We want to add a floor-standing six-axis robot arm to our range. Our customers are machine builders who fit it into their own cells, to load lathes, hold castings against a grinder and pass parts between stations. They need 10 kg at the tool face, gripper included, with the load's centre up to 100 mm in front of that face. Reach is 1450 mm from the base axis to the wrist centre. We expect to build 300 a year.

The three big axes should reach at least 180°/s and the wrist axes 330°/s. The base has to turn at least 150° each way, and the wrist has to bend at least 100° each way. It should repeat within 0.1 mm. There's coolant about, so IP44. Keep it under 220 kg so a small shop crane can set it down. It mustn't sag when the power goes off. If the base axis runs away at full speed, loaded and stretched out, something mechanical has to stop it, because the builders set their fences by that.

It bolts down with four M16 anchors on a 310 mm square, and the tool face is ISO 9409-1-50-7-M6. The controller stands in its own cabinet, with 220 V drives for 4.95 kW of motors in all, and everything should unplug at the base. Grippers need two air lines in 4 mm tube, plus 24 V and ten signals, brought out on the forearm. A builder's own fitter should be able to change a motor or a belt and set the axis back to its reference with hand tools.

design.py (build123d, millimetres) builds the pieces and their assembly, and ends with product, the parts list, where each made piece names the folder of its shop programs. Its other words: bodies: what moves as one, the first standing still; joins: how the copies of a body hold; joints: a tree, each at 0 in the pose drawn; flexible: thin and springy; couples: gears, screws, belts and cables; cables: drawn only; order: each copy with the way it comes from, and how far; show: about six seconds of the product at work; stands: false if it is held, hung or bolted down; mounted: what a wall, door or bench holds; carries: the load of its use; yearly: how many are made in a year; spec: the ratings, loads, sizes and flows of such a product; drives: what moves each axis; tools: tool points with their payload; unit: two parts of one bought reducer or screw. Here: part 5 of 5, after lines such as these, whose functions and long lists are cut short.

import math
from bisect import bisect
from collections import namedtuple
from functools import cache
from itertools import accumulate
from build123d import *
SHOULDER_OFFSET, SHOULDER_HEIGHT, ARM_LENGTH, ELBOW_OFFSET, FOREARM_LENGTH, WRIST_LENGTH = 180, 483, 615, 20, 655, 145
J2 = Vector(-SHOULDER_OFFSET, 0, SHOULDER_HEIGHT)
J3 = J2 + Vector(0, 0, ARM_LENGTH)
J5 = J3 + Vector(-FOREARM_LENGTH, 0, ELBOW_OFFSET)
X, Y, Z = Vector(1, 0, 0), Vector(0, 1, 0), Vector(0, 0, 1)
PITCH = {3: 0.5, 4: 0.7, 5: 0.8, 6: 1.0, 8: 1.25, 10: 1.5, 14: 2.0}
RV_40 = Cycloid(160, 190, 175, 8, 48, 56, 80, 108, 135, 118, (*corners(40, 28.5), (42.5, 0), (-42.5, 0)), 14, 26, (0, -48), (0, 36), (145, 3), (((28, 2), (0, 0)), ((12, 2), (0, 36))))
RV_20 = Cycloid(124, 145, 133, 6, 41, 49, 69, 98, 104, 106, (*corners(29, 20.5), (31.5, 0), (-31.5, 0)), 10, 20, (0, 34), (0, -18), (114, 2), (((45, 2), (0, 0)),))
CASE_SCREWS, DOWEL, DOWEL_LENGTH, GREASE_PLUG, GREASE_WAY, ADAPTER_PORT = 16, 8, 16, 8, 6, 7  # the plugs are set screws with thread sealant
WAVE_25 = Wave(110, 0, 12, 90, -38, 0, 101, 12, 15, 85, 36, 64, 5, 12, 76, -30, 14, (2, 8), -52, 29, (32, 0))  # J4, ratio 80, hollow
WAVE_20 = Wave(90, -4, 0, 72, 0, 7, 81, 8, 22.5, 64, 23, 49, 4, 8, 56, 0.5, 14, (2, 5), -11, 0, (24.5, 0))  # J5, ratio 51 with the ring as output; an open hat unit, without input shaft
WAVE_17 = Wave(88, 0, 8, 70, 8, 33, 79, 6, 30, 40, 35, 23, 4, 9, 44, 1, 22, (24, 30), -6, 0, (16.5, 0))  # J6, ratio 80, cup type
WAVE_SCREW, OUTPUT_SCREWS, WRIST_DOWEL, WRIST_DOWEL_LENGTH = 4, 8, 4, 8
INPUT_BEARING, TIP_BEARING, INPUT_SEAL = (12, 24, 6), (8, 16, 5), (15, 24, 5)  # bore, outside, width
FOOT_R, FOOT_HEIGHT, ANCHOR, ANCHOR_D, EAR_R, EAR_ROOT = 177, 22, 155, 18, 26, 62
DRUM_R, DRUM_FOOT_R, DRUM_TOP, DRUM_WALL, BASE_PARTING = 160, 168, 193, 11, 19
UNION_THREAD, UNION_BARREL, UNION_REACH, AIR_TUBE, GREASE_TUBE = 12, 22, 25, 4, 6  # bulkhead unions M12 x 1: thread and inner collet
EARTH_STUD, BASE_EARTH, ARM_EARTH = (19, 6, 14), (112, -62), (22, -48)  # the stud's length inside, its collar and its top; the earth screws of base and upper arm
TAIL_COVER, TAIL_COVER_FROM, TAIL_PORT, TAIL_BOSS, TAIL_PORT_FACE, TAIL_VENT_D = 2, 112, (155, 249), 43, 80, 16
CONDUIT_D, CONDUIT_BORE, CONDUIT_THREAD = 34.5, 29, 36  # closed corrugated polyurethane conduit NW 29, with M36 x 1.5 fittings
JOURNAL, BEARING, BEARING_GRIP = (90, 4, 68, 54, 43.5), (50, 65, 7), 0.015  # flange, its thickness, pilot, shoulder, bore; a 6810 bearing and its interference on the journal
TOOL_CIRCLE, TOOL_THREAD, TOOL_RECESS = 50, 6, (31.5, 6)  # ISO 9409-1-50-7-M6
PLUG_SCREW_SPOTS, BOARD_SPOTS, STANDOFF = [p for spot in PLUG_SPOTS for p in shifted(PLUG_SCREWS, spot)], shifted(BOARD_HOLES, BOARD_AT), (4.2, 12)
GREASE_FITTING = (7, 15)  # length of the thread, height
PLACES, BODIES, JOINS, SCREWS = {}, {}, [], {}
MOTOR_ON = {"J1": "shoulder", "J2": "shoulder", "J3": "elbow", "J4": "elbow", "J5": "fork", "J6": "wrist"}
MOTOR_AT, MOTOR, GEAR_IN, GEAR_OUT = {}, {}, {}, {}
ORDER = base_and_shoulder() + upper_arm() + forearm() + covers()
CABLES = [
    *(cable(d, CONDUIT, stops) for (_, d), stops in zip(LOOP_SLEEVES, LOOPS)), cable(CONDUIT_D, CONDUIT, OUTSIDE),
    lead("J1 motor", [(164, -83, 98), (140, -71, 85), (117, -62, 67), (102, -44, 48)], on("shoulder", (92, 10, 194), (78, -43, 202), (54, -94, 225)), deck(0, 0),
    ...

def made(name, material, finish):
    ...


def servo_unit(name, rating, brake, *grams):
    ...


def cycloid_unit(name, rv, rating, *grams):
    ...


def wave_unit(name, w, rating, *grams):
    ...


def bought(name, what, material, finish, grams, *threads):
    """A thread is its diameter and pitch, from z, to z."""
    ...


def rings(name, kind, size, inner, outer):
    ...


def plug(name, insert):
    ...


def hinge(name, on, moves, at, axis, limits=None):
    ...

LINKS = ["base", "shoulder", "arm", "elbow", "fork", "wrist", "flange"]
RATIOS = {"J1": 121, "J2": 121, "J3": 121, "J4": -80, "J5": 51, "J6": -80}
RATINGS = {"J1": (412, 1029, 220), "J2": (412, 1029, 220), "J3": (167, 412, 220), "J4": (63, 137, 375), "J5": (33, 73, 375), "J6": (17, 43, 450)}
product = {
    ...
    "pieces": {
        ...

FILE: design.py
        **made("Bearing cap", "aluminium 6061-T6", "aluminium"), **made("J5 input shaft", "alloy steel 42CrMo4", "steel"), **made("Battery board", "FR4", "green"),
        **servo_unit("Servo 1500 W", "1500 W, 4.8 N m", 12, 5200, 1900, 1700, 300), **servo_unit("Servo 1800 W", "1800 W, 6 N m", 12, 5650, 2150, 1700, 300),
        **servo_unit("Servo 750 W", "750 W, 2.4 N m", 3.2, 1900, 650, 750, 150), **servo_unit("Servo 400 W", "400 W, 1.27 N m", 1.3, 800, 250, 370, 80), **servo_unit("Servo 100 W", "100 W, 0.32 N m", 0.32, 330, 90, 220, 50),
        **cycloid_unit("Reducer 40E", RV_40, "412 N m", 4200, 5100, 300), **cycloid_unit("Reducer 20E", RV_20, "167 N m", 2150, 2550, 200),
        **wave_unit("Strain wave 25", WAVE_25, "80:1, hollow input shaft on two ball bearings with lip seals, 63 N m", 950, 650, 480), **wave_unit("Strain wave 20", WAVE_20, "50:1, high-torque open hat unit with output flange and keyed wave generator, 33 N m", 280, 390, 140),
        **wave_unit("Strain wave 17", WAVE_17, "80:1, cup type, 22 N m", 480, 170, 60),
        **bought("J4 belt", "timing belt 252-3GT-9, glass cord", "rubber", "black rubber", 6), **bought("J5 belt", "timing belt 435-3GT-9, glass cord", "rubber", "black rubber", 10),
        **rings("Bearing", "6810-2RS", BEARING, 27, 25), **rings("Input bearing", "6901", INPUT_BEARING, 6, 5), **rings("Tip bearing", "688", TIP_BEARING, 2, 2),
        **bought("Lip seal", "radial shaft seal {} x {} x {}, NBR".format(*INPUT_SEAL), "rubber", "black rubber", 3), **bought("Key", "parallel key DIN 6885 A 4 x 4 x 8", "steel", "steel", 1),
        "Circlip": {"bought": "circlip DIN 471 11 x 1", "material": "spring steel", "finish": "blackened steel", "grams": 0.4, "flexible": True},
        **plug("Power", "hinged frame with earth for three modules: a double one of 20 pins, 500 V 16 A, and one of 12 pins, 250 V 10 A"),
        **plug("Signal", "42 sleeves and earth, 250 V 10 A"), **bought("Socket gasket", "NBR flange gasket for a size 10B housing", "rubber", "black rubber", 2),
        **bought("Air union", "push-in bulkhead union M12x1 for 4 mm tube at both ends, with sealing washer", "brass", "brass", 18, (UNION_THREAD, 1, 0, -UNION_BARREL)),
        **bought("Grease outlet", "push-in bulkhead union M12x1 for 6 mm tube, with sealing washer and blank", "brass", "brass", 18, (UNION_THREAD, 1, 0, -UNION_BARREL)),
        **bought("Grease fitting", "push-in stud fitting M8 for 6 mm tube, with sealing washer", "brass", "brass", 11, (GREASE_PLUG, PITCH[GREASE_PLUG], 0, -GREASE_FITTING[0])),
        **bought("Earth stud", "earth stud M5", "brass", "brass", 12, (5, PITCH[5], 0, -EARTH_STUD[0]), (5, PITCH[5], *EARTH_STUD[1:])),
        **bought("Earth bar", "earth bar 10 x 10, 16 ways for 6 mm2, with clamping screws", "brass", "brass", 75),
        **bought("Earth lug", "bent ring lug M5, tinned, for 2.5 mm2", "copper", "zinc steel", 2), **bought("Lock washer", "toothed lock washer DIN 6798 A5.3", "steel", "zinc steel", 0.3),
        **bought("Tool socket", "flanged circular socket, 12 poles, 24 V 2 A, with cap", "aluminium", "black plastic", 25),
        **bought("Conduit fitting", "swivel fitting M36x1.5 for conduit NW 29, with conduit seal and sealing washer, IP66", "PA6", "black plastic", 55, (CONDUIT_THREAD, 1.5, 0, -14)),
        **bought("Tail gland", "gland M36x1.5 for conduit NW 29, low form, with conduit seal and sealing washer, IP66", "PA6", "black plastic", 14, (CONDUIT_THREAD, 1.5, 0, -14)), **bought("Breather", "breather plug M16x1.5 with membrane", "PA6", "dark grey plastic", 3, (TAIL_VENT_D, 1.5, 0, -8)),
        **bought("Lead bush", "slit rubber cable grommet 24 x 14 for leads of 10.5 and 6", "rubber", "black rubber", 6), **bought("Small lead bush", "slit rubber cable grommet 20 x 14 for leads of 8.5 and 6", "rubber", "black rubber", 4),
        **bought("Duct grommet", "split rubber cable grommet for a 42 hole and conduit NW 29", "rubber", "black rubber", 10), **bought("Lead clamp", "split cable clamp for four leads of 3", "PA6", "black plastic", 3),
        **bought("Sealing cap", "NBR sealing cap for a 76 hole", "rubber", "black rubber", 18), **bought("Conduit holder", "split clamp for two sleeved cable bundles, 23 and 29 mm", "PA6", "black plastic", 22),
        **bought("Wrist lead bush", "slit rubber cable grommet 22 x 14 for eight leads of 3", "rubber", "black rubber", 5),
        **bought("Lead coupling", "keyed panel connector with latch and screening shell, 5 poles and earth, 250 V 8.5 A", "PA6", "black plastic", 8),
        **bought("Encoder coupling", "keyed panel connector with latch and screening shell, 6 poles, 30 V 1.5 A", "PA6", "black plastic", 6),
        "Dowel": {"bought": f"ISO2338 {DOWEL}x{DOWEL_LENGTH}"}, "Small dowel": {"bought": f"ISO2338 {WRIST_DOWEL}x{WRIST_DOWEL_LENGTH}"}, "Nut": {"bought": "ISO4032 M5"}, "Standoff": {"bought": f"STANDOFF M3x{STANDOFF[1]}"},
        # Cap screws are class 12.9; all but the earth screws go in with thread locker
        **{name: {"bought": f"{standard} M{d}x{length}", "finish": "zinc steel"} for name, (standard, d, length) in SCREWS.items()},
        **{name: {"bought": "ISO7089 " + name.split()[1]} for name in PLACES if name.startswith("Washer")},
        **{name: {"bought": "ORING " + name.split()[1]} for name in PLACES if name.startswith("O-ring")}},
    "bodies": {name: BODIES[name] for name in LINKS + [name for name in BODIES if name not in LINKS]},
    "joins": JOINS,
    # Ranges count from the pose as drawn: J3 is bent 90 degrees from straight, and J5 is 90 degrees down. The crush block stops J1 at 170.6 either way, the buffers J2 at -152 and 72, and J3 at -240 and 67
    "joints": [
        hinge("J1", "base", "shoulder", (0, 0, DRUM_TOP), Z, [-170, 170]),
        hinge("J2", "shoulder", "arm", J2, Y, [-150, 70]),
        hinge("J3", "arm", "elbow", J3, -Y, [-142 - 90, 155 - 90]),
        hinge("J4", "elbow", "fork", J5, -X, [-170, 170]),
        hinge("J5", "fork", "wrist", J5, Y, [-120 + 90, 120 + 90]),
        hinge("J6", "wrist", "flange", J5, -Z, [-360, 360]),
        *[hinge(joint + " rotor", body, joint + " rotor", MOTOR_AT[joint].origin, MOTOR_AT[joint].z_dir) for joint, body in MOTOR_ON.items()],
        hinge("J4 input", "elbow", "J4 input", J5, -X), hinge("J5 input", "fork", "J5 input", J5, Y)],
    "couples": [
        *[{"follows": joint + (" input" if joint in ("J4", "J5") else " rotor"), "drive": joint, "ratio": ratio, "between": GEAR_IN[joint] + GEAR_OUT[joint], "unit": True} for joint, ratio in RATIOS.items()],
        {"follows": "J4 rotor", "drive": "J4 input", "between": ["Motor pulley-1", "Input pulley-1"], "belt": "J4 belt-1"},
        {"follows": "J5 rotor", "drive": "J5 input", "between": ["Motor pulley-2", "Input pulley-2"], "belt": "J5 belt-1"}],
    "drives": [{"joint": joint, "by": MOTOR[joint], "rated": rated, "peak": peak, "speed": speed, "brake": True} for joint, (rated, peak, speed) in RATINGS.items()],
    "tools": [{"on": "Tool flange-1", "at": list(J5 - WRIST_LENGTH * Z), "payload_kg": 10}],
    # Rails, all from the controller's cabinet through the two plugs on the base; the cabinet holds their fuses:
    #   motors, in the power plug: six drives, each three-phase 220 V. On its 20 pins of 16 A: 8 A rated and 24 A peak (J1), 10 and 30 A (J2) on 1.5 mm2 and two pins a phase;
    #     4 and 12 A (J3) on 0.75 mm2, 2.6 and 8 A (J4) on 0.5 mm2, on one pin a phase; the brakes' two returns. On its 12 pins of 10 A: 2.6 and 8 A (J5), 1 and 3 A (J6) on 0.5 mm2; the six brakes' feeds
    #   brakes: 24 V, 3.2 A in all, one relay output each, on a pair in each motor lead; they close without current
    #   encoders, in the signal plug (24 pins, and 6 for their screens): 5 V, 0.9 A in all, and RS-485 to each drive; 3.6 V from the battery board keeps their turn counts, 36 mA at most into a short
    #   tool, in the signal plug (12 pins): 24 V, 2 A and ten signals to the socket on the elbow; two air lines, 6 bar, from union to union
    #   earth: from the power plug's frame to the earth bar; from a way each to the stud, to screws in the base and the upper arm, and to the earth core and the screen of each motor lead, which earth the other links
    # The stop buttons, the gate switch and the enabling switch are in the cabinet's safety circuit, which cuts the drives and the brake supply
    # Those of J5 and J6 end at four screened plugs under the elbow's cover. The wrist's harness goes on from there as eight screened high-flex ETFE leads of three cores, two to a plug, whose shells carry the screens across;
    #   they are made for 720 degrees of twist a metre, and J4 gives them 480 between the two bushes. Unplugged, they draw out through the sleeve, one plug after the other
    "cables": CABLES,
    "order": ORDER,
    "show": [
        {"move": {"J1": -55, "J2": -35, "J3": 5, "J5": 40, "J6": 90}, "seconds": 1.3},
        {"move": {"J2": -55, "J3": -5, "J5": 50}, "seconds": 0.7},
        {"move": {"J1": 10, "J2": 10, "J3": -10, "J5": 0, "J6": 0}, "seconds": 1.1},
        {"move": {"J1": 65, "J2": -25, "J3": -30, "J4": 90, "J5": 130, "J6": -270}, "seconds": 1.5},
        {"move": {"J1": 0, "J2": 0, "J3": 0, "J4": 0, "J5": 0, "J6": 0}, "seconds": 1.5}],
    "carries": [{"on": ["Tool flange-1"], "newtons": 100}],
    "stands": False,
    "mounted": ["Base-1"],
    "spec": {"grams": 190000, "volts": 220, "watts": 4950, "ip": 44, "mates": [["Base-1", f"holes {2 * ANCHOR}"], ["Tool flange-1", f"PCD {TOOL_CIRCLE}"]]}}
